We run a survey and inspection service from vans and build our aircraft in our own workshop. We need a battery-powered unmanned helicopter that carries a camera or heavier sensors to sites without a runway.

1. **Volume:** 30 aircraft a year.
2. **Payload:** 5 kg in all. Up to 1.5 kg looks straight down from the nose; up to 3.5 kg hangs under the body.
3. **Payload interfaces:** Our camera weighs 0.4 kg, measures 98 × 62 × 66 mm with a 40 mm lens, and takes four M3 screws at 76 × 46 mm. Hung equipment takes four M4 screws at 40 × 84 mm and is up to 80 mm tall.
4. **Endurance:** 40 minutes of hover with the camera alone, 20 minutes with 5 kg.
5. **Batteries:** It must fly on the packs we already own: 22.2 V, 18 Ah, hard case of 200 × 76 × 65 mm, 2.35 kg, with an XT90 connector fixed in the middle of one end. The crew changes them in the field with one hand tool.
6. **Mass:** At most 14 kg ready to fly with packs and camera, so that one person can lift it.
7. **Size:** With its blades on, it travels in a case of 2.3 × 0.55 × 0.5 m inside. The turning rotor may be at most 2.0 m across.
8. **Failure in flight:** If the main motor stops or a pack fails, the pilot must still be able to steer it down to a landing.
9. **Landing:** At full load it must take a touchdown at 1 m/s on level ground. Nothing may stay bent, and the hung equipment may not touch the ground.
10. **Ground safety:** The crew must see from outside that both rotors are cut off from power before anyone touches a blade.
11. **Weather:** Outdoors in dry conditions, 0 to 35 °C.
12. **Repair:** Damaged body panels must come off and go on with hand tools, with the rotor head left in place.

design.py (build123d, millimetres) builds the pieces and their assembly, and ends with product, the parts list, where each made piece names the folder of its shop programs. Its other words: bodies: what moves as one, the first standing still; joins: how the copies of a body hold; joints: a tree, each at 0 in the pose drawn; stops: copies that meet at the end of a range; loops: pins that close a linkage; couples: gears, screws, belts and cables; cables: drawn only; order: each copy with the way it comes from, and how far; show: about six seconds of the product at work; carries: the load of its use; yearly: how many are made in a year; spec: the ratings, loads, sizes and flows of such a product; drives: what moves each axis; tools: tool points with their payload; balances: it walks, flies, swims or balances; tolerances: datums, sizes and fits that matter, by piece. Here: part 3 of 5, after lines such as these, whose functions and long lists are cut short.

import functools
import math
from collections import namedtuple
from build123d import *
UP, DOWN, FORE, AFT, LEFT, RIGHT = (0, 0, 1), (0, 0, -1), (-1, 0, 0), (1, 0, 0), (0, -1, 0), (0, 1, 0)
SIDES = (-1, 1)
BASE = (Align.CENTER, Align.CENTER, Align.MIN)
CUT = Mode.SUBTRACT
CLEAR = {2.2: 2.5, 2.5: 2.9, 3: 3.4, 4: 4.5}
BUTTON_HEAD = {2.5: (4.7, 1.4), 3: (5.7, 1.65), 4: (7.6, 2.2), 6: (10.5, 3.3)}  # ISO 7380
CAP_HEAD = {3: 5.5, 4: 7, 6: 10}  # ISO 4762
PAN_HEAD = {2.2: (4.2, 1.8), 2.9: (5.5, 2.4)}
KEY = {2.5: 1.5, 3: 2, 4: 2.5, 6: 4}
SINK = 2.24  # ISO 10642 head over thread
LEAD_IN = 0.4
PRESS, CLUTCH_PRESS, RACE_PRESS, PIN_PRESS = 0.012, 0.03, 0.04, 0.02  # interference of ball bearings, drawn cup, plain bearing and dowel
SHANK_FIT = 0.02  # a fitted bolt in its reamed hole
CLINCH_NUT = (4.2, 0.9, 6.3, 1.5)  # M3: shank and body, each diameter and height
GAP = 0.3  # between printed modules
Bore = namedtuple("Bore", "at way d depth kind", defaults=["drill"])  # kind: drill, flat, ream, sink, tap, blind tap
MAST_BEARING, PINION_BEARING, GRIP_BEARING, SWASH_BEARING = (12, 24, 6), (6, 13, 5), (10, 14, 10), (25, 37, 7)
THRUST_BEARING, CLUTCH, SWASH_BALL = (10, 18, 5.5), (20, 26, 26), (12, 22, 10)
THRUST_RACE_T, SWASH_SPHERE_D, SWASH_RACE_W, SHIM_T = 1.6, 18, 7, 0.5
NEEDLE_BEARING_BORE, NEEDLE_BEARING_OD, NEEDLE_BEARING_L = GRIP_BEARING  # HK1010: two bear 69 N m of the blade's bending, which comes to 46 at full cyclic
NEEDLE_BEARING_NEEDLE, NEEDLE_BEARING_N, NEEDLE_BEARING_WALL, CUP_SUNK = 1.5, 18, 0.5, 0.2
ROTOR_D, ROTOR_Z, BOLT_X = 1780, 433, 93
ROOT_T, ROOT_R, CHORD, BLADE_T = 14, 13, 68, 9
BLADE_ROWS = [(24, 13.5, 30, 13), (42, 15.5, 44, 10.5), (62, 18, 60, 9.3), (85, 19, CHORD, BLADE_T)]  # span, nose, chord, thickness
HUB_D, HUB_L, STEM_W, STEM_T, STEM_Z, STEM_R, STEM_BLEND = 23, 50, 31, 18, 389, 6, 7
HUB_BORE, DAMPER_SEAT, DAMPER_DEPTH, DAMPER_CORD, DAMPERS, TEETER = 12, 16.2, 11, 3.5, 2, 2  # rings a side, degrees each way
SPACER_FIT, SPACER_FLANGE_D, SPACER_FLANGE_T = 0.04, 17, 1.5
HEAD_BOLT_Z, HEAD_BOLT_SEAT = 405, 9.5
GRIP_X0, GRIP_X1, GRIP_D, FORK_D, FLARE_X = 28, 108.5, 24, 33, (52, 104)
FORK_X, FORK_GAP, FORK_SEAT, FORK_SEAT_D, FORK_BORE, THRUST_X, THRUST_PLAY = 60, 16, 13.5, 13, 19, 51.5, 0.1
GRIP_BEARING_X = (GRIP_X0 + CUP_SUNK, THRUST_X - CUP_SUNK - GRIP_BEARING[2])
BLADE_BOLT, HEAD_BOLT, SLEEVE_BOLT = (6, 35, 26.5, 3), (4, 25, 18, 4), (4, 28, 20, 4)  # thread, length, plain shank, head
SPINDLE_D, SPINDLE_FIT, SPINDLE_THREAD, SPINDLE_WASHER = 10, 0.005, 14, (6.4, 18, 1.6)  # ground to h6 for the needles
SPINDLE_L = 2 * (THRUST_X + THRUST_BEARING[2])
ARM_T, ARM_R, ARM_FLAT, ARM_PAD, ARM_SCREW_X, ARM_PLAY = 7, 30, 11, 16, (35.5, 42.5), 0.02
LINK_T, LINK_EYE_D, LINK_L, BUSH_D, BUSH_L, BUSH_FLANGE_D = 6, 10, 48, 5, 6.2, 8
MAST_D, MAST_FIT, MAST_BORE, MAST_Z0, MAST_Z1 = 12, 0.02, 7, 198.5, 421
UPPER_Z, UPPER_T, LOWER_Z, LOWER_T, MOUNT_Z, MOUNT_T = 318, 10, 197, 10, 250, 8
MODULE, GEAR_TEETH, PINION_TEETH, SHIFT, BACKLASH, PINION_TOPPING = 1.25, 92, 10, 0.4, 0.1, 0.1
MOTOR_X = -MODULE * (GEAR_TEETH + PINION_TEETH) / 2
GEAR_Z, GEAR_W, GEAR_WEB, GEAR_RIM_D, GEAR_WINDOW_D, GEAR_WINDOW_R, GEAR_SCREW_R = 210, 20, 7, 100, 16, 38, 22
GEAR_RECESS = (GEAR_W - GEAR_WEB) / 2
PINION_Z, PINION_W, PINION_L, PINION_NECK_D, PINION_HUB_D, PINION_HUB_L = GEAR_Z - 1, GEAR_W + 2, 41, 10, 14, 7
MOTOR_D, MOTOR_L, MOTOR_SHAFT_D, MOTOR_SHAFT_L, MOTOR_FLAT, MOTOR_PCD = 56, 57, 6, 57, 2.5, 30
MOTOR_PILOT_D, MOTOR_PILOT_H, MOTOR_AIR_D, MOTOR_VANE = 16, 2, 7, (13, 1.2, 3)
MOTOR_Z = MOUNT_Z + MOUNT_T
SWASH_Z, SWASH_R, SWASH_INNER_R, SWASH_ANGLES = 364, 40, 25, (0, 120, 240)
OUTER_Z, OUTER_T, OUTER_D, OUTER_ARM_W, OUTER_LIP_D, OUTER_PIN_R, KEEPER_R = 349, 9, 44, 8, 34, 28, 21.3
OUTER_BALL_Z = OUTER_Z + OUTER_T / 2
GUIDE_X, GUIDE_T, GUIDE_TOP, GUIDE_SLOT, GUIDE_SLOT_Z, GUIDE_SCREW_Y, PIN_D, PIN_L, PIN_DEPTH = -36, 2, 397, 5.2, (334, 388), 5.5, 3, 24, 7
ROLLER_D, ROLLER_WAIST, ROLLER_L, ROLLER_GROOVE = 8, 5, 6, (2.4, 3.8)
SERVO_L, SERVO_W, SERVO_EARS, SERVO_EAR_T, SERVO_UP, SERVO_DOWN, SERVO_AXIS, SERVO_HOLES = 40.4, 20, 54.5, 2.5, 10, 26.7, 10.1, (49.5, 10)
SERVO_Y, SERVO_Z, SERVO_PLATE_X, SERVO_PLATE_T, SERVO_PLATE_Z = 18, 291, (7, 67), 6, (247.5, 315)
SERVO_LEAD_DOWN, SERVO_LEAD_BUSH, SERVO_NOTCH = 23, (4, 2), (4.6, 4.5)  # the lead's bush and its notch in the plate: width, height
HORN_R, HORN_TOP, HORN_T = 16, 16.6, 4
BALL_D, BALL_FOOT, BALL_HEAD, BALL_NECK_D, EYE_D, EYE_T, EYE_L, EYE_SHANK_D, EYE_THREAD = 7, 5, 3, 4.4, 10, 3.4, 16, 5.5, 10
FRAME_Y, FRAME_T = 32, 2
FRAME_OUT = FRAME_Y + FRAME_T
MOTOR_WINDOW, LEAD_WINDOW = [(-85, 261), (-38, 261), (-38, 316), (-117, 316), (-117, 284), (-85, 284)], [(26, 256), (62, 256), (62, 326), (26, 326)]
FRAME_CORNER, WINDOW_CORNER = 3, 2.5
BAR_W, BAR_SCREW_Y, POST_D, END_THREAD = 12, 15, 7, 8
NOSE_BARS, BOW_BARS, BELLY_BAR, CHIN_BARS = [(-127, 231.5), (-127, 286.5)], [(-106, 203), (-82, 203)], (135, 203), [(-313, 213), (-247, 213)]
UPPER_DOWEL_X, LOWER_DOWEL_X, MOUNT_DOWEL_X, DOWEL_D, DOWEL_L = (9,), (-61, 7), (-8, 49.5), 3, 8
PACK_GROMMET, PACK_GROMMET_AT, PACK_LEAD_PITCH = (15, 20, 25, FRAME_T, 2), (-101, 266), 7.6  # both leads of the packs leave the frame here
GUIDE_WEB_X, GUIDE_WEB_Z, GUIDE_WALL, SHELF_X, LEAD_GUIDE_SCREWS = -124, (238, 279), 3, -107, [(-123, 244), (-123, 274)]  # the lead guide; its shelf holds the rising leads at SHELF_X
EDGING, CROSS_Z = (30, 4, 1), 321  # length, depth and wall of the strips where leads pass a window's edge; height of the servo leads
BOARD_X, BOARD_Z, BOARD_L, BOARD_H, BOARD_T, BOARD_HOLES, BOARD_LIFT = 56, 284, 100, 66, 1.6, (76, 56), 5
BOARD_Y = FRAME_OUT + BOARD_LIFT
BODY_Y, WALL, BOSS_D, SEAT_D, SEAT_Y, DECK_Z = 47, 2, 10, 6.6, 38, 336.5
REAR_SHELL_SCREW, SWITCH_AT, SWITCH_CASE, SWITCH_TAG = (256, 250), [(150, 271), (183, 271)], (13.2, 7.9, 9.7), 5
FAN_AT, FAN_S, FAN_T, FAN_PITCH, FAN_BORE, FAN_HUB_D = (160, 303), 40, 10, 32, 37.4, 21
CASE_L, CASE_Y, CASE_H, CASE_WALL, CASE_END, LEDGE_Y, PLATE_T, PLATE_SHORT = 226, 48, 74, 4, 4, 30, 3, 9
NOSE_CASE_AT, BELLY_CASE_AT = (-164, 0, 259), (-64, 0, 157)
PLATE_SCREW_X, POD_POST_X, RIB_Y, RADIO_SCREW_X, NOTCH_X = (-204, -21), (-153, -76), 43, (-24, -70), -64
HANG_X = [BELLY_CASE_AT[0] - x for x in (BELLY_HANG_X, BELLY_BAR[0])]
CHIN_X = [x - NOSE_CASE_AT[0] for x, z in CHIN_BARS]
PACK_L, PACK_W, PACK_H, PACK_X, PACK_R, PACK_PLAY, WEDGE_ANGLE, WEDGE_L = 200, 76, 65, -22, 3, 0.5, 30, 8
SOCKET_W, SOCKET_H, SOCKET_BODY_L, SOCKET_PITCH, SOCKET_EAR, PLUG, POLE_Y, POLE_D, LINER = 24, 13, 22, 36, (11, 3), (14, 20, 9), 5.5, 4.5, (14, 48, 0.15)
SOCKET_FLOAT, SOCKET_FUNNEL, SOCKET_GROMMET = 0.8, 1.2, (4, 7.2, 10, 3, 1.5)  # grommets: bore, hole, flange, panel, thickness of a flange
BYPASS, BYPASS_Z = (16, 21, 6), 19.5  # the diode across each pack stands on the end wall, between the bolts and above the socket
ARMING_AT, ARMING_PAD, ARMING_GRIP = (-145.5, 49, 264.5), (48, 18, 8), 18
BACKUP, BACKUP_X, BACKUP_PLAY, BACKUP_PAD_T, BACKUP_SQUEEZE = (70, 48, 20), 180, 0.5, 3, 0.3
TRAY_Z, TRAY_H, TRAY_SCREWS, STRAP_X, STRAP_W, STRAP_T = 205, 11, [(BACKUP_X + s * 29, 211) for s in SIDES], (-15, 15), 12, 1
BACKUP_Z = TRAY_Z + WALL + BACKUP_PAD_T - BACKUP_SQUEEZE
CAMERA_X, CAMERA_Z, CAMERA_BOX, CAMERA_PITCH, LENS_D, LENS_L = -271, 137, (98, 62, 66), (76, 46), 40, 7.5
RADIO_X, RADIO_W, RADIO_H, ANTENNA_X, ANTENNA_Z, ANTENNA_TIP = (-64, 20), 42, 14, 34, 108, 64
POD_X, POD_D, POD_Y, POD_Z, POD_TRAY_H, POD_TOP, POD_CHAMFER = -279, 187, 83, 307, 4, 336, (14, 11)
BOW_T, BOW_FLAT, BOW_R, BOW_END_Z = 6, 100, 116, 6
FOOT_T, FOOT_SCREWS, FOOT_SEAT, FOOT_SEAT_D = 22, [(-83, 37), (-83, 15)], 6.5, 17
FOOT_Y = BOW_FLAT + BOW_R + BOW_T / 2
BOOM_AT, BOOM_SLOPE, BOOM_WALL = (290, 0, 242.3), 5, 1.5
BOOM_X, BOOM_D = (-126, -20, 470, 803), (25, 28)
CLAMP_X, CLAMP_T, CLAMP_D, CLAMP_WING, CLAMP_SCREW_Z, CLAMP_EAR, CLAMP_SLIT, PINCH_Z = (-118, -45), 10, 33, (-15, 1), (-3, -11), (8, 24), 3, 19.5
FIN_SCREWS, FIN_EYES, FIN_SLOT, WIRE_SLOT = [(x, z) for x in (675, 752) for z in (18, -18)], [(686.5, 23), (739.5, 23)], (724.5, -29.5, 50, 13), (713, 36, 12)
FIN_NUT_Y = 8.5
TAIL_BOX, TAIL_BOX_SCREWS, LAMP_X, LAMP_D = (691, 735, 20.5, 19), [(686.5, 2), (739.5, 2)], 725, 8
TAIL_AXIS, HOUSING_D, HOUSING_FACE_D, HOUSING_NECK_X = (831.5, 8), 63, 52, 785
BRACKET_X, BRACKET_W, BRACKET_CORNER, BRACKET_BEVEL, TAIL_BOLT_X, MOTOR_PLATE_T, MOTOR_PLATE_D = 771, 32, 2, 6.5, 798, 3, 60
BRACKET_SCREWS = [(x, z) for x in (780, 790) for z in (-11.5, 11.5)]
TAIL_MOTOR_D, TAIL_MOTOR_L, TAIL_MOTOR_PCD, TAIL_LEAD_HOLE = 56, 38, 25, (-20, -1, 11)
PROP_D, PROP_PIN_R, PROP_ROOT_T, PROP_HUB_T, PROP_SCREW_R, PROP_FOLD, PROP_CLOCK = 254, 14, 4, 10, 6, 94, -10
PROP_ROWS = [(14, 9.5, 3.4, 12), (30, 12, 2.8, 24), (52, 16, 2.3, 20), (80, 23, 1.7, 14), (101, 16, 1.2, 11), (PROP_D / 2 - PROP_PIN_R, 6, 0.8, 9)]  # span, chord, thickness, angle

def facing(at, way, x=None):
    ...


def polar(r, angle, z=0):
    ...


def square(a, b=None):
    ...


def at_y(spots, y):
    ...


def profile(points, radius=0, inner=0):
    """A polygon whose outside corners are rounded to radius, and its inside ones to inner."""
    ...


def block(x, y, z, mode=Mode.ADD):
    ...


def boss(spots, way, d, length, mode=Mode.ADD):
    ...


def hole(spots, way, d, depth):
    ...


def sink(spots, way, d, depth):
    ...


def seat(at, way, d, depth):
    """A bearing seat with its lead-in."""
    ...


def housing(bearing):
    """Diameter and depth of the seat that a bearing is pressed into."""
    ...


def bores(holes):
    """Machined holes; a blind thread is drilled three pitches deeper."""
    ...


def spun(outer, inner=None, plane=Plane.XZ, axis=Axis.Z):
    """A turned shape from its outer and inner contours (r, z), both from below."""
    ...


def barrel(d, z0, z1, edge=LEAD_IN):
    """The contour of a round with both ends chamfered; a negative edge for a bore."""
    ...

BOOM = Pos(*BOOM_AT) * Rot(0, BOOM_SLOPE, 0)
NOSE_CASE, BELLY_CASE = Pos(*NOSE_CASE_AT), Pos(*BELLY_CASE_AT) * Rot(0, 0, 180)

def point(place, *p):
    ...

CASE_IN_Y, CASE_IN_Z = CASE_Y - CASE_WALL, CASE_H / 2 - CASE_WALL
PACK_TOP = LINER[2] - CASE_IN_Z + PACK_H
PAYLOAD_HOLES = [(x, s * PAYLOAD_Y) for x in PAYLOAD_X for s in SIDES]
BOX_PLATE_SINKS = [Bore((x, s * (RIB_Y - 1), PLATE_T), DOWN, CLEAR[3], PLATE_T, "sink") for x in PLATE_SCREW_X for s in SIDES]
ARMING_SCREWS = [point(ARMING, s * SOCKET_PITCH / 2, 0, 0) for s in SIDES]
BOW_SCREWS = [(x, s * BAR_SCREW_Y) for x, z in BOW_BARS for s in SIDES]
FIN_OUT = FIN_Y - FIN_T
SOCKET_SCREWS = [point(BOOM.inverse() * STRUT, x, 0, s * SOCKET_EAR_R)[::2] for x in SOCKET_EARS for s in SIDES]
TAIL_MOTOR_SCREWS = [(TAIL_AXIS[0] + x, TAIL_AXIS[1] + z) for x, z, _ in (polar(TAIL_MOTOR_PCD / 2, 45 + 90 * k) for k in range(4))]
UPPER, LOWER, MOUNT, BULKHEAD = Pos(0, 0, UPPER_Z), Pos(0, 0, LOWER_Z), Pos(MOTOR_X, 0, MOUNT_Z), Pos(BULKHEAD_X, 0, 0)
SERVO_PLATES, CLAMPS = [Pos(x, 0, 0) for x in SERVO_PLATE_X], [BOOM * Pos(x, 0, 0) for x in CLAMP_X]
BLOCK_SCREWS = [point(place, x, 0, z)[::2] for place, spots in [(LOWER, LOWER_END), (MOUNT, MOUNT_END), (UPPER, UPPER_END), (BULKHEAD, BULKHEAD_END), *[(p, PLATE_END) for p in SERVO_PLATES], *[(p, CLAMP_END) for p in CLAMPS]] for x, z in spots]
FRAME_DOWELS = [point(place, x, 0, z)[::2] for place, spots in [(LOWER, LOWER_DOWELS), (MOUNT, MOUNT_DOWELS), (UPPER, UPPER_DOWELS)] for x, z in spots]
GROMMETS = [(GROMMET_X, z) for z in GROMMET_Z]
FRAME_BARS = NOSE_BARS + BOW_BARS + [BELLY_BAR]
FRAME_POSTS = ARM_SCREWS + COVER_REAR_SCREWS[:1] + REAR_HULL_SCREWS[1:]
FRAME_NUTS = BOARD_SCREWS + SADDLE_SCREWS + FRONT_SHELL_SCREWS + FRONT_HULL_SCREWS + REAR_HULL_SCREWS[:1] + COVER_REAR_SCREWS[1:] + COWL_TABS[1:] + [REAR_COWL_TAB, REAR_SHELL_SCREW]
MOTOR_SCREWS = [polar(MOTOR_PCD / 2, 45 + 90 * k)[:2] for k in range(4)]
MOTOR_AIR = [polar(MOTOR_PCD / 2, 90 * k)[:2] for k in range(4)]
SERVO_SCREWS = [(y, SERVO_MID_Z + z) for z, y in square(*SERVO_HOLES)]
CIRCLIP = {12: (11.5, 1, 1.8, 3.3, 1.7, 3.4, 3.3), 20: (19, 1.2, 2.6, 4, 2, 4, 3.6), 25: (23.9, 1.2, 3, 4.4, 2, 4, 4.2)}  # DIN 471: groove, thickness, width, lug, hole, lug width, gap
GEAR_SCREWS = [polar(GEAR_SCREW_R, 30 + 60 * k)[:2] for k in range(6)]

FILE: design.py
KEEPERS = [polar(KEEPER_R, a)[:2] for a in SWASH_ANGLES]
OUTER_HOLES = [*[Bore(polar(SWASH_R - BALL_FOOT, a, OUTER_T / 2), polar(-1, a), 3, 6, "blind tap") for a in SWASH_ANGLES],
               *[Bore((x, y, 0), UP, 3, OUTER_T, "tap") for x, y in KEEPERS], Bore((-OUTER_PIN_R, 0, OUTER_T / 2), AFT, PIN_D - PIN_PRESS, PIN_DEPTH, "ream")]


def swash_outline():
    with BuildSketch() as outline:
        Circle(OUTER_D / 2)
        for angle, reach in [*[(a, SWASH_R - BALL_FOOT) for a in SWASH_ANGLES], (180, OUTER_PIN_R)]:
            with Locations(Rot(0, 0, angle) * Pos(reach / 2, 0)):
                RectangleRounded(reach, OUTER_ARM_W, 1)
        fillet([v for v in outline.vertices() if abs(math.hypot(v.X, v.Y) - OUTER_D / 2) < 0.01], 4.5)
    return outline.sketch


def make_swash_outer_ring():
    with BuildPart() as ring:
        extrude(swash_outline(), amount=OUTER_T)
        hole([(0, 0, 0)], UP, OUTER_LIP_D, OUTER_T)
        seat((0, 0, 0), UP, *housing(SWASH_BEARING))
        bores(OUTER_HOLES)
    return ring.part


GUIDE_SCREWS = [(s * GUIDE_SCREW_Y, UPPER_Z + UPPER_T / 2) for s in SIDES]


def swash_guide_flat():
    half = [(10.5, UPPER_Z), (10.5, UPPER_Z + UPPER_T), (8, UPPER_Z + 22), (7.5, GUIDE_TOP)]
    with BuildSketch() as flat:
        add(profile(half + [(-y, z) for y, z in half[::-1]], 2, 10))
        with Locations((0, sum(GUIDE_SLOT_Z) / 2)):
            SlotCenterToCenter(GUIDE_SLOT_Z[1] - GUIDE_SLOT_Z[0], GUIDE_SLOT, rotation=90, mode=CUT)
        with Locations((0, GUIDE_SLOT_Z[1])):  # the roller goes in here
            Circle(ROLLER_D / 2 + 0.3, mode=CUT)
        with Locations(*GUIDE_SCREWS):
            Circle(CLEAR[3] / 2, mode=CUT)
    return flat.sketch


def make_swash_guide():
    with BuildPart() as guide:
        extrude(swash_guide_flat(), amount=GUIDE_T)
    return guide.part


ROLLER_CONTOURS = ([(ROLLER_D / 2, -ROLLER_L / 2), *[(d / 2, s * w / 2) for s in SIDES for d, w in zip((ROLLER_WAIST, ROLLER_D)[::s], ROLLER_GROOVE[::s])], (ROLLER_D / 2, ROLLER_L / 2)],
                   [(PIN_D / 2 + 0.05, s * ROLLER_L / 2) for s in SIDES])


def make_guide_roller():
    with BuildPart() as roller:
        spun(*ROLLER_CONTOURS)
    return roller.part


STEM_L, SOCKET_DEPTH = ROTOR_Z - STEM_Z, MAST_Z1 - STEM_Z + 1
HUB_HOLES = [*[Bore((s * STEM_W / 2, 0, HEAD_BOLT_Z - ROTOR_Z), (-s, 0, 0), d, STEM_W / 2 - HEAD_BOLT_SEAT, "flat") for s, d in zip(SIDES, (8, 11))],
             Bore((-STEM_W / 2, 0, HEAD_BOLT_Z - ROTOR_Z), AFT, HEAD_BOLT[0], STEM_W / 2 + HEAD_BOLT_SEAT + 1, "ream")]


def hub_outline():
    with BuildSketch() as outline:
        Circle(HUB_D / 2)
        Rectangle(STEM_T, STEM_L, align=(Align.CENTER, Align.MAX))
        fillet([v for v in outline.vertices() if abs(abs(v.X) - STEM_T / 2) < 0.01 and v.Y > -HUB_D], STEM_BLEND)
    return outline.sketch


def make_hub():
    with BuildPart() as hub:
        extrude(Plane.YZ * hub_outline(), amount=STEM_W / 2, both=True)
        fillet(hub.edges().filter_by(Axis.Y).group_by(Axis.Z)[0], STEM_R)
        boss([(-HUB_L / 2, 0, 0)], AFT, HUB_D, HUB_L)
        hole([(-HUB_L / 2, 0, 0)], AFT, HUB_BORE, HUB_L)
        for s in SIDES:
            seat((s * HUB_L / 2, 0, 0), (-s, 0, 0), DAMPER_SEAT, DAMPER_DEPTH)
        seat((0, 0, -STEM_L), UP, MAST_D, SOCKET_DEPTH)
        bores(HUB_HOLES)
    return hub.part


SPINDLE_CONTOUR = barrel(SPINDLE_D - SPINDLE_FIT, -SPINDLE_L / 2, SPINDLE_L / 2)
SPINDLE_HOLES = [Bore((0, 0, s * SPINDLE_L / 2), (0, 0, -s), 6, SPINDLE_THREAD, "blind tap") for s in SIDES]


def make_spindle():
    with BuildPart() as spindle:
        spun(SPINDLE_CONTOUR)
        bores(SPINDLE_HOLES)
    return spindle.part


# The spindle floats in the rubber rings, squeezed by 11%, and teeters on them. The acetal spacers keep the rings in and the grips out;
# each stands clear of the hub until, at full teeter, its cone lies on the wall of the seat.
DAMPER_X = [HUB_L / 2 - DAMPER_DEPTH + DAMPER_CORD * (k + 0.5) for k in range(DAMPERS)]
SPACER_X = DAMPER_X[-1] + DAMPER_CORD / 2
SPACER_L = GRIP_X0 - SPACER_X
SPACER_CONE = [(DAMPER_SEAT / 2 - (SPACER_X + z) * math.tan(math.radians(TEETER)), z) for z in (0.3, SPACER_L - SPACER_FLANGE_T)]
SPACER_CONTOURS = ([(SPACER_CONE[0][0] - 0.3, 0), *SPACER_CONE, (SPACER_FLANGE_D / 2, SPACER_L - SPACER_FLANGE_T), (SPACER_FLANGE_D / 2, SPACER_L)],
                   barrel(SPINDLE_D + SPACER_FIT, 0, SPACER_L, -0.3))


def make_damper_spacer():
    with BuildPart() as spacer:
        spun(*SPACER_CONTOURS)
    return spacer.part


GRIP_SEAT_D, THRUST_SEAT_D, THRUST_SEAT_X = GRIP_BEARING[1] - CLUTCH_PRESS, THRUST_BEARING[1] + THRUST_PLAY, THRUST_X + THRUST_BEARING[2] / 2
GRIP_CONTOURS = ([*barrel(GRIP_D, GRIP_X0, 0)[:2], (GRIP_D / 2, FLARE_X[0]), (FORK_D / 2, FLARE_X[1]), (FORK_D / 2, GRIP_X1 - 1.5), (FORK_D / 2 - 1.5, GRIP_X1)],
                 [*barrel(GRIP_SEAT_D, GRIP_X0, THRUST_X, -LEAD_IN), (THRUST_SEAT_D / 2, THRUST_X), (THRUST_SEAT_D / 2, THRUST_SEAT_X), (FORK_BORE / 2, THRUST_SEAT_X + 1),
                  *barrel(FORK_BORE, 0, GRIP_X1, -LEAD_IN)[2:]])
GRIP_HOLES = [*[Bore((BOLT_X, 0, s * FORK_D / 2), (0, 0, -s), FORK_SEAT_D, FORK_D / 2 - FORK_SEAT, "flat") for s in SIDES], Bore((BOLT_X, 0, FORK_D / 2), DOWN, BLADE_BOLT[0], FORK_D, "ream"),
              *[Bore((x, -ARM_FLAT, 0), RIGHT, 3, ARM_FLAT - GRIP_BEARING[1] / 2 + 0.5, "tap") for x in ARM_SCREW_X]]
ARM_SEAT_X = (ARM_SCREW_X[0] - 5, ARM_SCREW_X[1] + 5)


def make_grip():
    with BuildPart() as grip:  # one bore takes both needle cups, which bear the blade's bending; the thrust bearing beyond them takes its pull
        spun(*[[(x, r) for r, x in contour] for contour in GRIP_CONTOURS], Plane.XY, Axis.X)
        for s in SIDES:
            block((FLARE_X[0], GRIP_X1), (s * GRIP_D / 2, s * FORK_D), (-FORK_D, FORK_D), CUT)
        with BuildSketch(Plane.XZ):
            with Locations((FORK_X + 50, 0)):
                SlotOverall(100, FORK_GAP)
        extrude(amount=FORK_D, both=True, mode=CUT)
        block((ARM_SEAT_X[0] - ARM_PLAY, ARM_SEAT_X[1] + ARM_PLAY), (-GRIP_D, -ARM_FLAT), (-GRIP_D, GRIP_D), CUT)  # its shoulders key the pitch arm
        bores(GRIP_HOLES)
    return grip.part


ARM_TIP_X = BALL_FOOT

ARM_HOLES = [*[Bore((x, -ARM_PAD, 0), RIGHT, 3.1, ARM_PAD - ARM_FLAT) for x in ARM_SCREW_X], Bore((ARM_TIP_X, -ARM_R, 0), AFT, 3, 9, "blind tap")]


def pitch_arm_outline():
    x0, x1 = ARM_SEAT_X
    return profile([(x1, -ARM_FLAT), (x0, -ARM_FLAT), (x0, -ARM_FLAT - 2), (x0 - 6, -ARM_FLAT - 2), (ARM_TIP_X + 7, 4 - ARM_R), (ARM_TIP_X, 4 - ARM_R), (ARM_TIP_X, -4 - ARM_R),
                    (ARM_TIP_X + 11, -4 - ARM_R), (x0 + 1, -ARM_PAD), (x1, -ARM_PAD)], 0.15, 1.55)


def make_pitch_arm():
    with BuildPart() as arm:
        extrude(pitch_arm_outline(), amount=ARM_T / 2, both=True)
        bores(ARM_HOLES)
    return arm.part


LINK_HOLES = [Bore((LINK_T / 2, 0, 0), FORE, BUSH_D, LINK_T, "ream"), Bore((0, 0, -LINK_L), UP, 3, 10, "blind tap")]


def pitch_link_outline():
    with BuildSketch() as outline:
        Circle(LINK_EYE_D / 2)
        Rectangle(LINK_T, LINK_L, align=(Align.CENTER, Align.MAX))
        fillet([v for v in outline.vertices() if abs(abs(v.X) - LINK_T / 2) < 0.01 and v.Y > -LINK_EYE_D], 6)
    return outline.sketch


def make_pitch_link():
    with BuildPart() as link:  # on the front grip alone: hinged to its arm, it also turns the swashplate
        extrude(Plane.YZ * pitch_link_outline(), amount=LINK_T / 2, both=True)
        bores(LINK_HOLES)
    return link.part


BUSH_FLANGE_T = ARM_TIP_X - BUSH_L / 2
BUSH_CONTOURS = ([(BUSH_FLANGE_D / 2, -BUSH_FLANGE_T), (BUSH_FLANGE_D / 2, 0), ((BUSH_D - 0.04) / 2, 0), *barrel(BUSH_D - 0.04, 0, BUSH_L, 0.3)[2:]],
                 [(1.55, -BUSH_FLANGE_T), (1.55, BUSH_L)])


def make_link_bush():
    with BuildPart() as bush:
        spun(*BUSH_CONTOURS)
    return bush.part


# ---------------------------------------------------------------- bought parts


def hex_socket(z, flats, depth):
    with BuildSketch(Plane.XY.offset(z), mode=Mode.PRIVATE) as key:
        RegularPolygon(flats / 2, 6, major_radius=False)
    extrude(key.sketch, amount=-depth, mode=CUT)


def shank(d, length):
    return [(0.38 * d, -length), (d / 2, 0.12 * d - length)]


@functools.cache
def button_screw(d, length):
    head, high = BUTTON_HEAD[d]
    with BuildPart() as screw:
        with BuildSketch(Plane.XZ):
            with BuildLine():
                Polyline((0.21 * head, high), (0, high), (0, -length), *shank(d, length), (d / 2, 0), (head / 2, 0), (head / 2, 0.15 * high))
                RadiusArc((head / 2, 0.15 * high), (0.21 * head, high), -0.55 * head)
            make_face()
        revolve(axis=Axis.Z)
        hex_socket(high, KEY[d], 0.6 * high)
    return screw.part


@functools.cache
def cap_screw(d, length):
    with BuildPart() as screw:
        spun([*shank(d, length), (d / 2, 0), (CAP_HEAD[d] / 2, 0), (CAP_HEAD[d] / 2, 0.9 * d), (CAP_HEAD[d] / 2 - 0.1 * d, d)])
        hex_socket(d, 0.8 * d, 0.55 * d)
    return screw.part


@functools.cache
def sunk_screw(d, length):
    with BuildPart() as screw:
        spun([*shank(d, length), (d / 2, -0.62 * d), (SINK * d / 2, 0)])
        hex_socket(0, KEY[d], 0.4 * d)
    return screw.part


@functools.cache
def tapping_screw(d, length):
    head, high = PAN_HEAD[d]
    with BuildPart() as screw:
        spun([(0.1 * d, -length), (d / 2, 0.8 * d - length), (d / 2, 0), (head / 2, 0), (head / 2, 0.55 * high), (0.33 * head, high)])
        with Locations(*[Pos(0, 0, high) * Rot(0, 0, a) for a in (0, 90)]):
            Box(0.5 * head, 0.12 * head, high, mode=CUT)
    return screw.part


def fitted_bolt(d, length, plain, head):
    with BuildPart() as bolt:
        spun([*shank(d, length), (d / 2, -plain), ((d - SHANK_FIT) / 2, -plain), ((d - SHANK_FIT) / 2, 0), *barrel(CAP_HEAD[d], 0, head)])
        hex_socket(head, KEY[d], 0.7 * head)
    return bolt.part


def make_dowel():
    with BuildPart() as dowel:
        spun(barrel(DOWEL_D, 0, DOWEL_L, 0.3))
    return dowel.part


def make_clinch_nut():
    shank_d, shank_h, body_d, body_h = CLINCH_NUT
    with BuildPart() as part:
        spun([(shank_d / 2, -shank_h), (shank_d / 2, 0), (body_d / 2, 0), (body_d / 2, body_h)], [(1.5, -shank_h), (1.5, body_h)])
    return part.part


def make_roller_clutch():
    with BuildPart() as clutch:
        spun(barrel(CLUTCH[1], 0, CLUTCH[2]), barrel(CLUTCH[0], 0, CLUTCH[2], -0.7))
    return clutch.part


def make_boom_bush():
    bore = BOOM_D[0] / 2 - BOOM_WALL
    with BuildPart() as bush:
        spun([(bore - 0.4, -4), (bore + 0.1, -3), (bore + 0.1, 0), (bore + 1.3, 0), (bore + 1.3, 2)], [(bore - 2, -4), (bore - 2, 1), (bore - 1, 2)])
    return bush.part


def set_screw(d, length):
    with BuildPart() as screw:
        spun([*shank(d, length), (d / 2, 0)])
        hex_socket(0, d / 2, 0.4 * d)
    return screw.part


@functools.cache
def ring(bore, outside, z0, z1):
    """Washers, shims, spacers, inserts, pins and rods."""
    with BuildPart() as part:
        spun([(outside / 2, z0), (outside / 2, z1)], [(bore / 2, z0), (bore / 2, z1)])
    return part.part


@functools.cache
def nut(d, flats, hexagon, height):
    with BuildPart() as part:
        with BuildSketch():
            RegularPolygon(flats / 2, 6, major_radius=False)
        extrude(amount=hexagon)
        Cylinder(0.46 * flats, height, align=BASE)
        Cylinder(d / 2, height, align=BASE, mode=CUT)
    return part.part


def inner_ring(bore, outside, width):
    return ring(bore, bore + 0.32 * (outside - bore), 0, width)


@functools.cache
def outer_ring(bore, outside, width):
    race, shield = outside / 2 - 0.16 * (outside - bore), bore / 2 + 0.16 * (outside - bore) + 0.05
    with BuildPart() as part:
        spun([(outside / 2, 0), (outside / 2, width)], [(race, 0), (race, 0.3), (shield, 0.3), (shield, width - 0.3), (race, width - 0.3), (race, width)])
    return part.part


def make_needle_bearing_cup():
    with BuildPart() as cup:
        Cylinder(NEEDLE_BEARING_OD / 2, NEEDLE_BEARING_L)
        fillet(cup.edges().filter_by(GeomType.CIRCLE), 0.8 * NEEDLE_BEARING_WALL)  # drawn and rolled over
        Cylinder(NEEDLE_BEARING_OD / 2 - NEEDLE_BEARING_WALL, NEEDLE_BEARING_L - 2 * NEEDLE_BEARING_WALL, mode=Mode.SUBTRACT)
        Cylinder(NEEDLE_BEARING_BORE / 2 + 0.2 * NEEDLE_BEARING_NEEDLE, NEEDLE_BEARING_L, mode=Mode.SUBTRACT)  # the lips keep the cage in
    return Pos(0, 0, NEEDLE_BEARING_L / 2) * cup.part


def make_needle_bearing_needles():
    middle, room = (NEEDLE_BEARING_BORE + NEEDLE_BEARING_NEEDLE) / 2, NEEDLE_BEARING_L - 2 * NEEDLE_BEARING_WALL
    with BuildPart() as needles:
        Cylinder(middle + 0.25 * NEEDLE_BEARING_NEEDLE, room - 0.2)  # the cage
        Cylinder(middle - 0.2 * NEEDLE_BEARING_NEEDLE, room, mode=Mode.SUBTRACT)
        with PolarLocations(middle, NEEDLE_BEARING_N):
            Cylinder(NEEDLE_BEARING_NEEDLE / 2 - 0.01, room - 0.4 * NEEDLE_BEARING_NEEDLE - 0.6)
    return Pos(0, 0, NEEDLE_BEARING_L / 2) * needles.part


def make_thrust_cage():
    bore, outside, width = THRUST_BEARING
    with BuildPart() as cage:
        spun([(outside / 2 - 0.3, -0.5), (outside / 2 - 0.3, 0.5)], [(bore / 2 + 0.3, -0.5), (bore / 2 + 0.3, 0.5)])
        with PolarLocations((bore + outside) / 4, 10):
            Sphere(width / 2 - THRUST_RACE_T)
    return cage.part


def make_circlip(shaft_d):
    groove_d, thick, wide, lug, eye, lug_w, gap = CIRCLIP[shaft_d]
    inner, across = groove_d / 2, (gap + lug_w) / 2
    with BuildPart() as clip:
        with BuildSketch() as flat:
            with Locations((0, 0.2 * wide)):
                Circle(inner + 0.8 * wide)
            with Locations(*[(s * across, -0.6 * inner) for s in SIDES]):
                Rectangle(lug_w, inner + lug, align=(Align.CENTER, Align.MAX))
            Circle(inner + lug, mode=Mode.INTERSECT)
            Circle(inner, mode=CUT)
            Rectangle(gap, inner + 2 * lug, align=(Align.CENTER, Align.MAX), mode=CUT)
            fillet(flat.vertices(), 0.15 * wide)
            with Locations(*[(s * across, -math.sqrt((inner + lug - eye) ** 2 - across ** 2)) for s in SIDES]):
                Circle(eye / 2, mode=CUT)
        extrude(amount=thick)
    return clip.part


def make_damper():
    with BuildPart() as damper:
        Torus((SPINDLE_D + DAMPER_CORD) / 2, DAMPER_CORD / 2)
    return damper.part


def make_swash_ball():
    with BuildPart() as ball:
        Sphere(SWASH_SPHERE_D / 2)
        Cylinder(SWASH_SPHERE_D, SWASH_BALL[2], mode=Mode.INTERSECT)
        Cylinder(SWASH_BALL[0] / 2 + 0.01, SWASH_BALL[2], mode=CUT)
    return ball.part


def make_swash_race():
    with BuildPart() as race:
        Cylinder(SWASH_BALL[1] / 2, SWASH_RACE_W)
        Sphere(SWASH_SPHERE_D / 2 + 0.03, mode=CUT)
    return race.part


def make_link_ball():
    with BuildPart() as ball:
        Sphere(BALL_D / 2)
        block((-BALL_D, BALL_D), (-BALL_D, BALL_D), (BALL_HEAD, BALL_D), CUT)
        boss([(0, 0, -BALL_FOOT)], UP, BALL_NECK_D, BALL_FOOT + BALL_HEAD)
        Cylinder(1.5, 3 * BALL_FOOT, mode=CUT)
    return ball.part


def make_link_eye():
    with BuildPart() as eye:
        Cylinder(EYE_D / 2, EYE_T)
        block((0, EYE_D / 2 + 2), (-2.2, 2.2), (-EYE_T / 2, EYE_T / 2))
        boss([(EYE_L, 0, 0)], FORE, EYE_SHANK_D, EYE_THREAD)
        Sphere(BALL_D / 2 + 0.03, mode=CUT)
        hole([(EYE_L, 0, 0)], FORE, 3, EYE_THREAD - 1)
    return eye.part


def make_servo_case():
    mid = SERVO_AXIS - SERVO_L / 2
    with BuildPart() as case:
        with BuildSketch(Plane.XY.offset(-SERVO_DOWN)):
            with Locations((mid, 0)):
                RectangleRounded(SERVO_L, SERVO_W, 2)
        extrude(amount=SERVO_UP + SERVO_DOWN)
        with BuildSketch():
            with Locations((mid, 0)):
                RectangleRounded(SERVO_EARS, SERVO_W, 1.6)
                with GridLocations(*SERVO_HOLES, 2, 2):
                    Circle(1.7, mode=CUT)  # with their eyelets
        extrude(amount=SERVO_EAR_T)
        boss([(0, 0, SERVO_UP)], UP, 13, 1.6)
        boss([(SERVO_AXIS, 0, -SERVO_LEAD_DOWN)], AFT, *SERVO_LEAD_BUSH)
        hole([(0, 0, SERVO_UP + 1.6)], DOWN, 6, 6)
    return case.part


def make_servo_horn():
    with BuildPart() as horn:
        boss([(0, 0, SERVO_UP - 4.3)], UP, 5.9, HORN_TOP - SERVO_UP + 4.3)
        with BuildSketch(Plane.XY.offset(HORN_TOP - HORN_T)):
            Circle(5)
            with Locations((HORN_R / 2, 0)):
                SlotCenterToCenter(HORN_R, 7)
        extrude(amount=HORN_T)
        boss([(0, 0, HORN_TOP)], UP, 5.5, 1.6)
        hex_socket(HORN_TOP + 1.6, 2, 1.2)
        hole([(HORN_R, 0, HORN_TOP)], DOWN, 3, HORN_T)
    return horn.part


def stator(d, length, base, screws, screw_d, shaft_d):
    """An outrunner's base, bearing tube and twelve wound teeth."""
    with BuildPart() as part:
        Cylinder(d / 2 - 1, base, align=BASE)
        Cylinder(9, length - 5, align=BASE)
        with BuildSketch(Plane.XY.offset(base + 2)):
            Circle(d / 2 - 5)
            with PolarLocations(d / 2 - 9, 12):
                Rectangle(12, 2, mode=CUT)
        extrude(amount=length - base - 8)
        hole([(0, 0, 0)], UP, shaft_d + 0.06, length)
        hole([(x, y, 0) for x, y in screws], UP, screw_d, base)
    return part.part


def bell(d, length, base):
    with BuildPart() as part:
        spun([(d / 2, base + 0.5), (d / 2, length - 2), (d / 2 - 2, length)], [(d / 2 - 4.5, base + 0.5), (d / 2 - 4.5, length - 4.9), (0, length - 4.9), (0, length)])
        hole([polar(d / 2 - 11, 60 * k, length) for k in range(6)], DOWN, 10, 5)
    return part.part


MOTOR_BASE, TAIL_MOTOR_BASE = 10, 5
TAIL_MOTOR_HOLES = [(x - TAIL_AXIS[0], z - TAIL_AXIS[1]) for x, z in TAIL_MOTOR_SCREWS]


def make_main_motor_stator():
    with BuildPart() as part:
        add(stator(MOTOR_D, MOTOR_L, MOTOR_BASE, MOTOR_SCREWS, 4, MOTOR_SHAFT_D))
        add(ring(MOTOR_SHAFT_D + 2, MOTOR_PILOT_D - SHANK_FIT, -MOTOR_PILOT_H, 0))
        hole([(x, y, 0) for x, y in MOTOR_AIR], UP, MOTOR_AIR_D, MOTOR_BASE)
    return part.part


def make_main_motor_rotor():
    with BuildPart() as rotor:
        add(bell(MOTOR_D, MOTOR_L, MOTOR_BASE))
        with Locations(*[Rot(0, 0, 30 + 60 * k) * Pos(MOTOR_D / 2 - 12, 0, MOTOR_L) for k in range(6)]):  # its fan draws air up through the windings
            Box(*MOTOR_VANE, align=BASE)
        spun(barrel(MOTOR_SHAFT_D, -MOTOR_SHAFT_L, MOTOR_L - 1))
        block((-MOTOR_SHAFT_D, -MOTOR_FLAT), (-3, 3), (-18, -5), CUT)
    return rotor.part


def make_tail_motor_stator():
    return stator(TAIL_MOTOR_D, TAIL_MOTOR_L, TAIL_MOTOR_BASE, TAIL_MOTOR_HOLES, 3, 6)


def make_tail_motor_rotor():
    with BuildPart() as rotor:
        add(bell(TAIL_MOTOR_D, TAIL_MOTOR_L, TAIL_MOTOR_BASE))
        spun([(3, 1), (3, TAIL_MOTOR_L), (2, TAIL_MOTOR_L), *barrel(4, 0, TAIL_MOTOR_L + 4)[2:]])
        hole([(0, s * PROP_SCREW_R, TAIL_MOTOR_L) for s in SIDES], DOWN, 3, 4.9)
    return rotor.part


def aerofoil(nose, chord, thick, place):
    """A symmetric section across X, its nose at -Y."""
    half = lambda t: 5 * thick * (0.2969 * math.sqrt(t) - 0.126 * t - 0.3516 * t ** 2 + 0.2843 * t ** 3 - 0.1015 * t ** 4) + 0.1 * t
    steps = (1, 0.8, 0.6, 0.42, 0.27, 0.15, 0.06, 0.015)
    points = [(0, t * chord - nose, half(t)) for t in steps] + [(0, -nose, 0)] + [(0, t * chord - nose, -half(t)) for t in steps[::-1]]
    return place * Face(Wire([Edge.make_spline(points, parameters=list(range(len(points)))), Edge.make_line(points[-1], points[0])]))


def make_main_blade():
    tip = ROTOR_D / 2 - BOLT_X
    rows = [(8, ROOT_R - 0.5, 2 * ROOT_R - 1, ROOT_T - 0.6), *BLADE_ROWS]
    with BuildPart() as blade:
        loft([aerofoil(*row, Pos(x, 0, 0)) for x, *row in rows + [(tip - 25, *rows[-1][1:]), (tip, 15, CHORD - 10, BLADE_T - 0.5)]], ruled=True)
        with BuildSketch():
            with Locations((2, 0)):
                SlotCenterToCenter(4, 2 * ROOT_R)
        extrude(amount=ROOT_T / 2, both=True)
        Cylinder(BLADE_BOLT[0] / 2 + 0.02, ROOT_T, mode=CUT)
    return blade.part


def make_propeller_hub():
    with BuildPart() as hub:
        with BuildSketch():
            SlotCenterToCenter(2 * PROP_PIN_R, 11)
            Circle(9.5)
        extrude(amount=PROP_HUB_T)
        for s in SIDES:
            block((s * (PROP_PIN_R - 6), s * 30), (-20, 20), ((PROP_HUB_T - PROP_ROOT_T) / 2, (PROP_HUB_T + PROP_ROOT_T) / 2), CUT)
        boss([(s * PROP_PIN_R, 0, 0) for s in SIDES], UP, 3, PROP_HUB_T)
        boss([(s * PROP_PIN_R, 0, PROP_HUB_T) for s in SIDES], UP, 5.5, 1.6)
        hole([(0, 0, 0)], UP, 4.04, PROP_HUB_T)
        hole([(0, s * PROP_SCREW_R, 0) for s in SIDES], UP, 3.2, PROP_HUB_T)
    return hub.part


def make_propeller_blade():
    with BuildPart() as blade:  # a pusher: it drives the tail to the left, against the clockwise rotor
        loft([aerofoil(0.45 * chord, chord, thick, Pos(x, 0, 0) * Rot(angle, 0, 0)) for x, chord, thick, angle in PROP_ROWS])
        with BuildSketch():
            with Locations((5.5, 0)):
                SlotCenterToCenter(11, 10)
        extrude(amount=PROP_ROOT_T / 2, both=True)
        Cylinder(1.53, PROP_ROOT_T, mode=CUT)
    return blade.part


def make_fan_frame():
    with BuildPart() as frame:
        with BuildSketch():
            RectangleRounded(FAN_S, FAN_S, 3.4)
            Circle(FAN_BORE / 2, mode=CUT)
            with GridLocations(FAN_PITCH, FAN_PITCH, 2, 2):
                Circle(1.75, mode=CUT)
        extrude(amount=FAN_T)
        with BuildSketch():
            Circle(FAN_HUB_D / 2)
            with PolarLocations(FAN_BORE / 2 - 4, 3):
                Rectangle(10, 3)
        extrude(amount=2)
        boss([(0, 0, 0)], UP, 3, 7)
    return frame.part


def make_fan_rotor():
    with BuildPart() as rotor:
        boss([(0, 0, 2.1)], UP, FAN_HUB_D, FAN_T - 2.8)
        with Locations(*[Rot(0, 0, 360 * k / 7) * Pos(13.4, 0, 5.8) * Rot(35, 0, 0) for k in range(7)]):
            Box(8.4, 9, 0.8)
        hole([(0, 0, 0)], UP, 3.06, 7.1)
    return rotor.part


def unit(length, width, height, radius=2):
    """The case of a bought module, standing on z = 0."""
    with BuildPart() as case:
        with BuildSketch():
            RectangleRounded(length, width, radius)
        extrude(amount=height)
    return case.part


def make_main_controller():
    with BuildPart() as controller:
        add(unit(BOARD_L, BOARD_H, 2, 4))
        add(Pos(0, 3) * unit(90, 42, 22))
        with Locations(*[(0, y, 22) for y in range(-12, 19, 5)]):
            Box(60, 2.6, 12, mode=CUT)
        hole([(x, y, 0) for x, y in square(*BOARD_HOLES)], UP, CLEAR[3], 2)
    return controller.part


def make_battery_pack():
    with BuildPart() as pack:
        block((PACK_X - PACK_L, PACK_X), (-PACK_W / 2, PACK_W / 2), (PACK_TOP - PACK_H, PACK_TOP))
        fillet(pack.edges(), PACK_R)
        with Locations((PACK_X + PLUG[0] / 2, 0, 0)):  # the live contacts are the shrouded ones
            Box(*PLUG)
        chamfer(pack.edges().group_by(Axis.X)[-1], 0.8)
        hole([(PACK_X + PLUG[0], s * POLE_Y, 0) for s in SIDES], FORE, POLE_D, PLUG[0] - 1)
        hole([(PACK_X - PACK_L, s * 11, 0) for s in SIDES], AFT, 18, 8)  # finger grip
    return pack.part


def panel_socket(flange_z, hole_d, pin_d=POLE_D):
    """An XT90 shroud with its funnel at z = 0 and its leads below."""
    deep, mouth = PLUG[0] - 1, [size + GAP for size in PLUG[1:]]
    with BuildPart() as socket:
        with Locations((0, 0, -SOCKET_BODY_L)):
            Box(SOCKET_W, SOCKET_H, SOCKET_BODY_L, align=BASE)
        with BuildSketch(Plane.XY.offset(flange_z)):
            SlotCenterToCenter(SOCKET_PITCH, SOCKET_EAR[0])
            with Locations(*[(s * SOCKET_PITCH / 2, 0) for s in SIDES]):
                Circle(hole_d / 2, mode=CUT)
        extrude(amount=SOCKET_EAR[1])
        with BuildSketch():
            Rectangle(*mouth)
        extrude(amount=-deep, mode=CUT)
        with BuildSketch():
            Rectangle(*[size + 2 * SOCKET_FUNNEL for size in mouth])
        extrude(amount=-SOCKET_FUNNEL, taper=45, mode=CUT)
        with Locations(*[(s * POLE_Y, 0, -deep) for s in SIDES]):
            Cylinder(pin_d / 2, deep - 4, align=BASE)
        chamfer(socket.edges().filter_by(GeomType.CIRCLE).filter_by_position(Axis.Z, -4.1, -3.9), 0.8)
    return socket.part


SOCKET_MOUTH_X, SOCKET_EAR_X = PACK_X + 2, -CASE_END - SOCKET_GROMMET[4] - SOCKET_EAR[1]


def make_pack_socket():
    return panel_socket(SOCKET_MOUTH_X - SOCKET_EAR_X - SOCKET_EAR[1], SOCKET_GROMMET[1])


def make_arming_socket():
    return panel_socket(-SOCKET_EAR[1], 3.2, POLE_D + PIN_PRESS)


def make_arming_plug():
    with BuildPart() as plug:
        with Locations((0, 0, 2 - PLUG[0])):
            Box(*PLUG[1:], PLUG[0] - 2, align=BASE)
        chamfer(plug.edges().group_by(Axis.Z)[0], 0.8)
        add(unit(SOCKET_W, SOCKET_H, ARMING_GRIP))
        hole([(s * POLE_Y, 0, 2 - PLUG[0]) for s in SIDES], UP, POLE_D, PLUG[0] - 2)
        hole([(0, -SOCKET_H, ARMING_GRIP - 6)], RIGHT, 6, 2 * SOCKET_H)  # for its lanyard
    return plug.part


@functools.cache
def grommet(bore, waist, flange, panel, lip):
    """Its panel reaches down from z = 0."""
    with BuildPart() as part:
        with Locations((0, 0, lip / 2), (0, 0, -panel - lip / 2)):
            Cylinder(flange / 2, lip)
        fillet(part.edges(), 0.4 * lip)
        boss([(0, 0, 0)], DOWN, waist, panel)
        hole([(0, 0, lip)], DOWN, bore, panel + 2 * lip)
        fillet(part.edges().filter_by(GeomType.CIRCLE).filter_by(lambda edge: abs(edge.radius - bore / 2) < 0.01), 0.2 * lip)
    return part.part


def make_socket_eyelet():
    bore, _, flange, panel, lip = SOCKET_GROMMET
    with BuildPart() as eyelet:
        spun([(bore / 2, -panel - lip), (bore / 2, lip), (flange / 2 - 1, lip), (flange / 2 - 1, lip + SHIM_T)], [(1.55, -panel - lip), (1.55, lip + SHIM_T)])
    return eyelet.part


def make_camera():
    with BuildPart() as camera:
        add(unit(*CAMERA_BOX, 4))
        boss([(0, 0, 0)], DOWN, LENS_D, LENS_L)
        sink([(0, 0, -LENS_L)], UP, LENS_D - 6, 2)
        hole([(x, y, 0) for x, y in square(*CAMERA_PITCH)], UP, 3, 8)
    return camera.part


RADIO_TOP = BELLY_CASE_AT[2] - CASE_H / 2 - PLATE_T
RADIO_SCREWS = [(BELLY_CASE_AT[0] - x, s * BAR_SCREW_Y) for x in RADIO_SCREW_X for s in SIDES]


def make_radio():
    with BuildPart() as radio:
        block(RADIO_X, (-RADIO_W / 2, RADIO_W / 2), (RADIO_TOP - RADIO_H, RADIO_TOP - 2.5))
        boss([(x, y, RADIO_TOP) for x, y in RADIO_SCREWS], DOWN, 8, 3)
        with Locations(*[(x, 0, RADIO_TOP - RADIO_H) for x in range(-20, 9, 5)]):
            Box(2.5, RADIO_W - 8, 3)
        boss([(RADIO_X[1], 0, ANTENNA_Z)], AFT, 6.35, 5)  # SMA socket, 1/4-36
        hole([(RADIO_X[1], 0, ANTENNA_Z)], AFT, 1.5, 5)
        hole([(x, y, RADIO_TOP) for x, y in RADIO_SCREWS], DOWN, 4, 7)
    return radio.part


def make_antenna_elbow():
    with BuildPart() as elbow:
        with BuildSketch(Plane.YZ.offset(RADIO_X[1] - ANTENNA_X)):
            RegularPolygon(4, 6, major_radius=False)
        extrude(amount=7)
        boss([(RADIO_X[1] - ANTENNA_X, 0, 0)], AFT, 4.5, 12)
        Box(6, 6, 6)
        hole([(RADIO_X[1] - ANTENNA_X, 0, 0)], AFT, 6.35, 5.2)
        hole([(RADIO_X[1] - ANTENNA_X, 0, 0)], AFT, 1.5, ANTENNA_X - RADIO_X[1])
    return elbow.part


def make_antenna():
    length = ANTENNA_Z - ANTENNA_TIP
    with BuildPart() as whip:
        spun([(1.2, -length), (2.2, 1.5 - length), (4.3, -17), (4.3, -10), (3.2, -8), (3.2, -3)])
    return whip.part


def toggle_switch(poles, knob_d):
    with BuildPart() as switch:
        with Locations((0, 0, -WALL - SWITCH_CASE[2])):
            Box(SWITCH_CASE[0], SWITCH_CASE[1] + 4.8 * (poles - 1), SWITCH_CASE[2], align=BASE)
            with GridLocations(4.7, 4.8, 2, poles):
                Box(0.8, 2, 2 * SWITCH_TAG)
        boss([(0, 0, -WALL)], UP, 6, 9)
        boss([(0, 0, 9 - WALL)], UP, knob_d, 10.5)
    return switch.part


def make_edging():
    length, deep, wall = EDGING
    with BuildPart() as strip:
        block((-length / 2, length / 2), (-wall, FRAME_T + wall), (-wall, deep - wall))
        block((-length / 2, length / 2), (0, FRAME_T), (0, deep), CUT)
    return strip.part


def make_backup_strap():
    low, high, half = TRAY_Z, BACKUP_Z + BACKUP[2], BACKUP[1] / 2
    with BuildPart() as strap:
        with BuildSketch(Plane.YZ):
            with Locations((0, (low + high) / 2)):
                RectangleRounded(2 * (half + STRAP_T), high - low + 2 * STRAP_T, STRAP_T)
                Rectangle(2 * half, high - low, mode=CUT)
        extrude(amount=STRAP_W / 2, both=True)
    return strap.part


def make_tail_lamp():
    with BuildPart() as lamp:
        spun([(3, -3), (3, 0), (LAMP_D / 2, 0), (LAMP_D / 2, 7), (LAMP_D / 2 - 1, 8)])
    return lamp.part


# ---------------------------------------------------------------- where the copies stand


def flanks(spots, y):
    """Screws from the left, then from the right."""
    return [facing(p, (0, s, 0)) for s in SIDES for p in at_y(spots, s * y)]


def row(spots, way, place=Location()):
    return [place * facing(p, way) for p in spots]


def upright(y, place=Location()):
    """A flat piece drawn in (x, z), its thickness running from y to the left."""
    return place * facing((0, y, 0), LEFT, AFT)


def toward(at, other, axis):
    """A link's eye on a ball at one end, its shank pointing to the other."""
    along = (Vector(other) - Vector(at)).normalized()
    return facing(at, Vector(axis) - along * along.dot(Vector(axis)), along)


def rod_between(a, b, start):
    back = (Vector(a) - Vector(b)).normalized()
    return facing(Vector(a) - back * start, back)


CASES = [NOSE_CASE, BELLY_CASE]
GRIPS = [Pos(0, 0, ROTOR_Z) * Rot(0, 0, a) for a in (0, 180)]
MOTOR, SWASH, OUTER = Pos(MOTOR_X, 0, MOTOR_Z), Pos(0, 0, SWASH_Z), Pos(0, 0, OUTER_Z)
PINION_CLOCK = Rot(0, 0, 180 / PINION_TEETH)
PINION = Pos(MOTOR_X, 0, PINION_Z) * PINION_CLOCK
SERVO_AT = [(SERVO_PLATE_X[1], SERVO_Y, SERVO_Z), (SERVO_PLATE_X[0], SERVO_Y, SERVO_Z), (SERVO_PLATE_X[0], -SERVO_Y, SERVO_Z)]
HORN_WAYS = [LEFT, RIGHT, LEFT]
HORNS = [facing(at, FORE, way) for at, way in zip(SERVO_AT, HORN_WAYS)]
HORN_BALLS = [point(horn, HORN_R, 0, HORN_TOP + BALL_FOOT) for horn in HORNS]
SWASH_BALLS = [polar(SWASH_R, a, OUTER_BALL_Z) for a in SWASH_ANGLES]
PITCH_PINS = [point(grip, 0, -ARM_R, 0) for grip in GRIPS]
PITCH_BALLS = [point(grip, 0, -SWASH_INNER_R, SWASH_Z - ROTOR_Z) for grip in GRIPS]
BALLS = [*zip(HORN_BALLS, [FORE] * 3), *zip(SWASH_BALLS, [polar(1, a) for a in SWASH_ANGLES]), *zip(PITCH_BALLS, (LEFT, RIGHT)), (PITCH_PINS[0], FORE)]
SERVO_ROD_L, PITCH_ROD_L, TRACKING_ROD_L = 45, 20, 50
TAIL_MOTOR = BOOM * facing((TAIL_AXIS[0], BRACKET_W / 2 + MOTOR_PLATE_T, TAIL_AXIS[1]), RIGHT, AFT)
TAIL_ROTOR = TAIL_MOTOR * Rot(0, 0, 90 + PROP_CLOCK)
PROPELLER = TAIL_ROTOR * Pos(0, 0, TAIL_MOTOR_L)
FANS = [facing((FAN_AT[0], s * BODY_Y, FAN_AT[1]), (0, s, 0), AFT) for s in SIDES]
BOARD = facing((BOARD_X, BOARD_Y, BOARD_Z), RIGHT, FORE)
SWITCHES = [facing(p, RIGHT, AFT) for p in at_y(SWITCH_AT, BODY_Y)]
EYES = [toward(at, other, way) for (at, way), other in zip(BALLS, SWASH_BALLS + HORN_BALLS + PITCH_PINS + PITCH_BALLS[:1])]
PITCH_LINK = facing(PITCH_PINS[1], Vector(PITCH_PINS[1]) - Vector(PITCH_BALLS[1]), FORE)
PLATES = [case * Rot(a, 0, 0) * Pos(0, 0, CASE_H / 2) for case in CASES for a in (0, 180)]
MOTOR_EDGING_X = MOTOR_WINDOW[0][0] + WINDOW_CORNER + EDGING[0] / 2
POD_FLOOR, ROLLER_AT = POD_Z + WALL, (GUIDE_X - GUIDE_T / 2, 0, OUTER_BALL_Z)
TAIL_CONTROLLER, RECEIVER = (36, 30, 8), (46, 26, 9)

on_grips = lambda *spots: [grip * facing((x, 0, 0), AFT) for grip in GRIPS for x in spots]
socket_ears = lambda x: [case * facing((x, s * SOCKET_PITCH / 2, 0), FORE) for case in CASES for s in SIDES]
AT = {
    "Side frame": [upright(-FRAME_Y), upright(FRAME_OUT)],
    "Frame nut": [facing(p, (0, -s, 0)) for s in SIDES for p in at_y(FRAME_NUTS, s * FRAME_Y)],
    "Lead grommet": flanks(GROMMETS[:2], FRAME_OUT) + row(at_y(GROMMETS[2:], FRAME_OUT), RIGHT),
    "Edging": [facing((MOTOR_EDGING_X, -FRAME_Y, MOTOR_WINDOW[0][1]), DOWN, AFT), Pos((LEAD_WINDOW[0][0] + LEAD_WINDOW[2][0]) / 2, FRAME_Y, LEAD_WINDOW[2][1]),
               facing((MOTOR_EDGING_X, FRAME_OUT, MOTOR_WINDOW[0][1]), DOWN, AFT)],
    "Pack grommet": row(at_y([PACK_GROMMET_AT], FRAME_OUT), RIGHT),
    "Lead guide screw": flanks(LEAD_GUIDE_SCREWS, FRAME_OUT),
    "Tray insert": flanks(TRAY_SCREWS, FRAME_Y),
    "Tray screw": flanks(TRAY_SCREWS, FRAME_OUT),
    "Backup strap": [Pos(BACKUP_X + x, 0, 0) for x in STRAP_X],
    "Servo plate": SERVO_PLATES,
    "Cross bar": [*[Pos(x, 0, z) * Rot(0, 90, 0) for x, z in NOSE_BARS], *[Pos(x, 0, z) for x, z in BOW_BARS + [BELLY_BAR] + CHIN_BARS]],
    "Frame post": [facing(p, RIGHT, AFT) for p in at_y(FRAME_POSTS, 0)],
    "Boom clamp": CLAMPS,

    "Frame screw": flanks(BLOCK_SCREWS, FRAME_OUT),
    "Frame dowel": flanks(FRAME_DOWELS, FRAME_OUT - DOWEL_L),
    "Bar screw": flanks(FRAME_BARS, FRAME_OUT),
    "Pinch screw": [clamp * facing((0, -CLAMP_EAR[0], PINCH_Z), LEFT) for clamp in CLAMPS],
    "Mast bearing": [Pos(0, 0, LOWER_Z + LOWER_T - MAST_BEARING[2]), UPPER],
    "Motor screw": row([(x, y, 0) for x, y in MOTOR_SCREWS], DOWN, MOUNT),
    "Gear screw": row([(x, y, GEAR_Z + GEAR_W - GEAR_RECESS) for x, y in GEAR_SCREWS], UP),
    "Servo": [facing(at, FORE, UP) for at in SERVO_AT],
    "Servo screw": row([(x - SERVO_EAR_T, y0 + y, z) for x, y0, _ in SERVO_AT for y, z in SERVO_SCREWS], FORE),
    "Link ball": [facing(at, way) for at, way in BALLS],
    "Link eye": EYES,
    "Rod nut": [*[eye * facing((EYE_L, 0, 0), AFT, RIGHT) for eye in EYES], PITCH_LINK * facing((0, 0, -LINK_L), DOWN)],
    "Ball screw": [facing(at, way) * Pos(0, 0, BALL_HEAD) for at, way in BALLS[:-1]],
    "Servo rod": [rod_between(a, b, (math.dist(a, b) - SERVO_ROD_L) / 2) for a, b in zip(SWASH_BALLS, HORN_BALLS)],
    "Guide screw": row([(GUIDE_X - GUIDE_T, y, z) for y, z in GUIDE_SCREWS], FORE),
    "Keeper washer": row([(x, y, 0) for x, y in KEEPERS], DOWN, OUTER),
    "Keeper screw": row([(x, y, -SHIM_T) for x, y in KEEPERS], DOWN, OUTER),
    "Damper": on_grips(*DAMPER_X),
    "Damper spacer": on_grips(SPACER_X),
    "Grip bearing": on_grips(*GRIP_BEARING_X),
    "Thrust housing race": on_grips(THRUST_X),
    "Thrust cage": on_grips(THRUST_X + THRUST_BEARING[2] / 2),
    "Thrust shaft race": on_grips(THRUST_X + THRUST_BEARING[2] - THRUST_RACE_T),
    "Spindle washer": on_grips(SPINDLE_L / 2),
    "Spindle screw": on_grips(SPINDLE_L / 2 + SPINDLE_WASHER[2]),
    "Arm screw": [grip * facing((x, -ARM_PAD, 0), LEFT) for grip in GRIPS for x in ARM_SCREW_X],
    "Link screw": [GRIPS[0] * facing((-BALL_HEAD, -ARM_R, 0), FORE), GRIPS[1] * facing((-BUSH_L / 2 - SHIM_T, -ARM_R, 0), FORE)],
    "Main blade": [grip * Pos(BOLT_X, 0, 0) for grip in GRIPS],
    "Blade washer": [grip * facing((BOLT_X, 0, s * ROOT_T / 2), (0, 0, s)) for grip in GRIPS for s in SIDES],
    "Blade bolt": [grip * Pos(BOLT_X, 0, FORK_SEAT) for grip in GRIPS],
    "Blade nut": [grip * facing((BOLT_X, 0, -FORK_SEAT), DOWN) for grip in GRIPS],
    "Fin bolt": row(at_y(FIN_SCREWS, FIN_OUT), LEFT, BOOM),
    "Fin nut": row(at_y(FIN_SCREWS, FIN_NUT_Y), RIGHT, BOOM),
    "Fin screw": row(at_y(SOCKET_SCREWS + TAIL_BOX_SCREWS, FIN_OUT - WALL), LEFT, BOOM),
    "Bracket screw": row(at_y(BRACKET_SCREWS, BRACKET_W / 2 + MOTOR_PLATE_T), RIGHT, BOOM),
    "Tail motor screw": row(at_y(TAIL_MOTOR_SCREWS, BRACKET_W / 2), LEFT, BOOM),
    "Propeller blade": [PROPELLER * Rot(0, 0, a) * Pos(PROP_PIN_R, 0, PROP_HUB_T / 2) * Rot(0, 0, fold) for a, fold in ((0, PROP_FOLD), (180, -PROP_FOLD))],
    "Propeller screw": row([(0, s * PROP_SCREW_R, PROP_HUB_T) for s in SIDES], UP, PROPELLER),
    "Main foot": [Pos(0, s * FOOT_Y, 0) for s in SIDES],
    "Foot bolt": [facing(p, (0, s, 0)) for s in SIDES for p in at_y(FOOT_SCREWS, s * (FOOT_Y + FOOT_SEAT))],
    "Foot nut": [facing(p, (0, -s, 0)) for s in SIDES for p in at_y(FOOT_SCREWS, s * (FOOT_Y - FOOT_SEAT))],
    "Bow screw": row([(x, y, LOWER_Z - BOW_T) for x, y in BOW_SCREWS], DOWN),
    "Box plate": PLATES,
    "Plate screw": [plate * Pos(b.at) for plate in PLATES for b in BOX_PLATE_SINKS],
    "Hanger screw": [*row([(x, s * BAR_SCREW_Y, -CASE_IN_Z) for x in CHIN_X for s in SIDES], UP, NOSE_CASE), *row([(x, s * BAR_SCREW_Y, CASE_IN_Z) for x in HANG_X for s in SIDES], DOWN, BELLY_CASE)],
    "Liner": [*[NOSE_CASE * facing((x, 0, -CASE_IN_Z), UP, AFT) for x in CHIN_X], *[BELLY_CASE * facing((x, 0, CASE_IN_Z), DOWN, AFT) for x in HANG_X],
              *[BELLY_CASE * facing((x, 0, -CASE_IN_Z), UP, AFT) for x in CHIN_X]],
    "Pack socket": [case * facing((SOCKET_MOUTH_X, 0, 0), FORE, RIGHT) for case in CASES],
    "Socket grommet": socket_ears(SOCKET_EAR_X),
    "Socket eyelet": socket_ears(SOCKET_EAR_X),
    "Socket screw": socket_ears(SOCKET_EAR_X - SOCKET_GROMMET[4] - SHIM_T),
    "Bypass diode": [case * facing((0, 0, BYPASS_Z), AFT, RIGHT) for case in CASES],
    "Arming screw": row([(x, y + SOCKET_EAR[1], z) for x, y, z in ARMING_SCREWS], RIGHT),
    "Payload insert": row([(x, y, -CASE_H / 2) for x, y in PAYLOAD_HOLES], DOWN, BELLY_CASE),
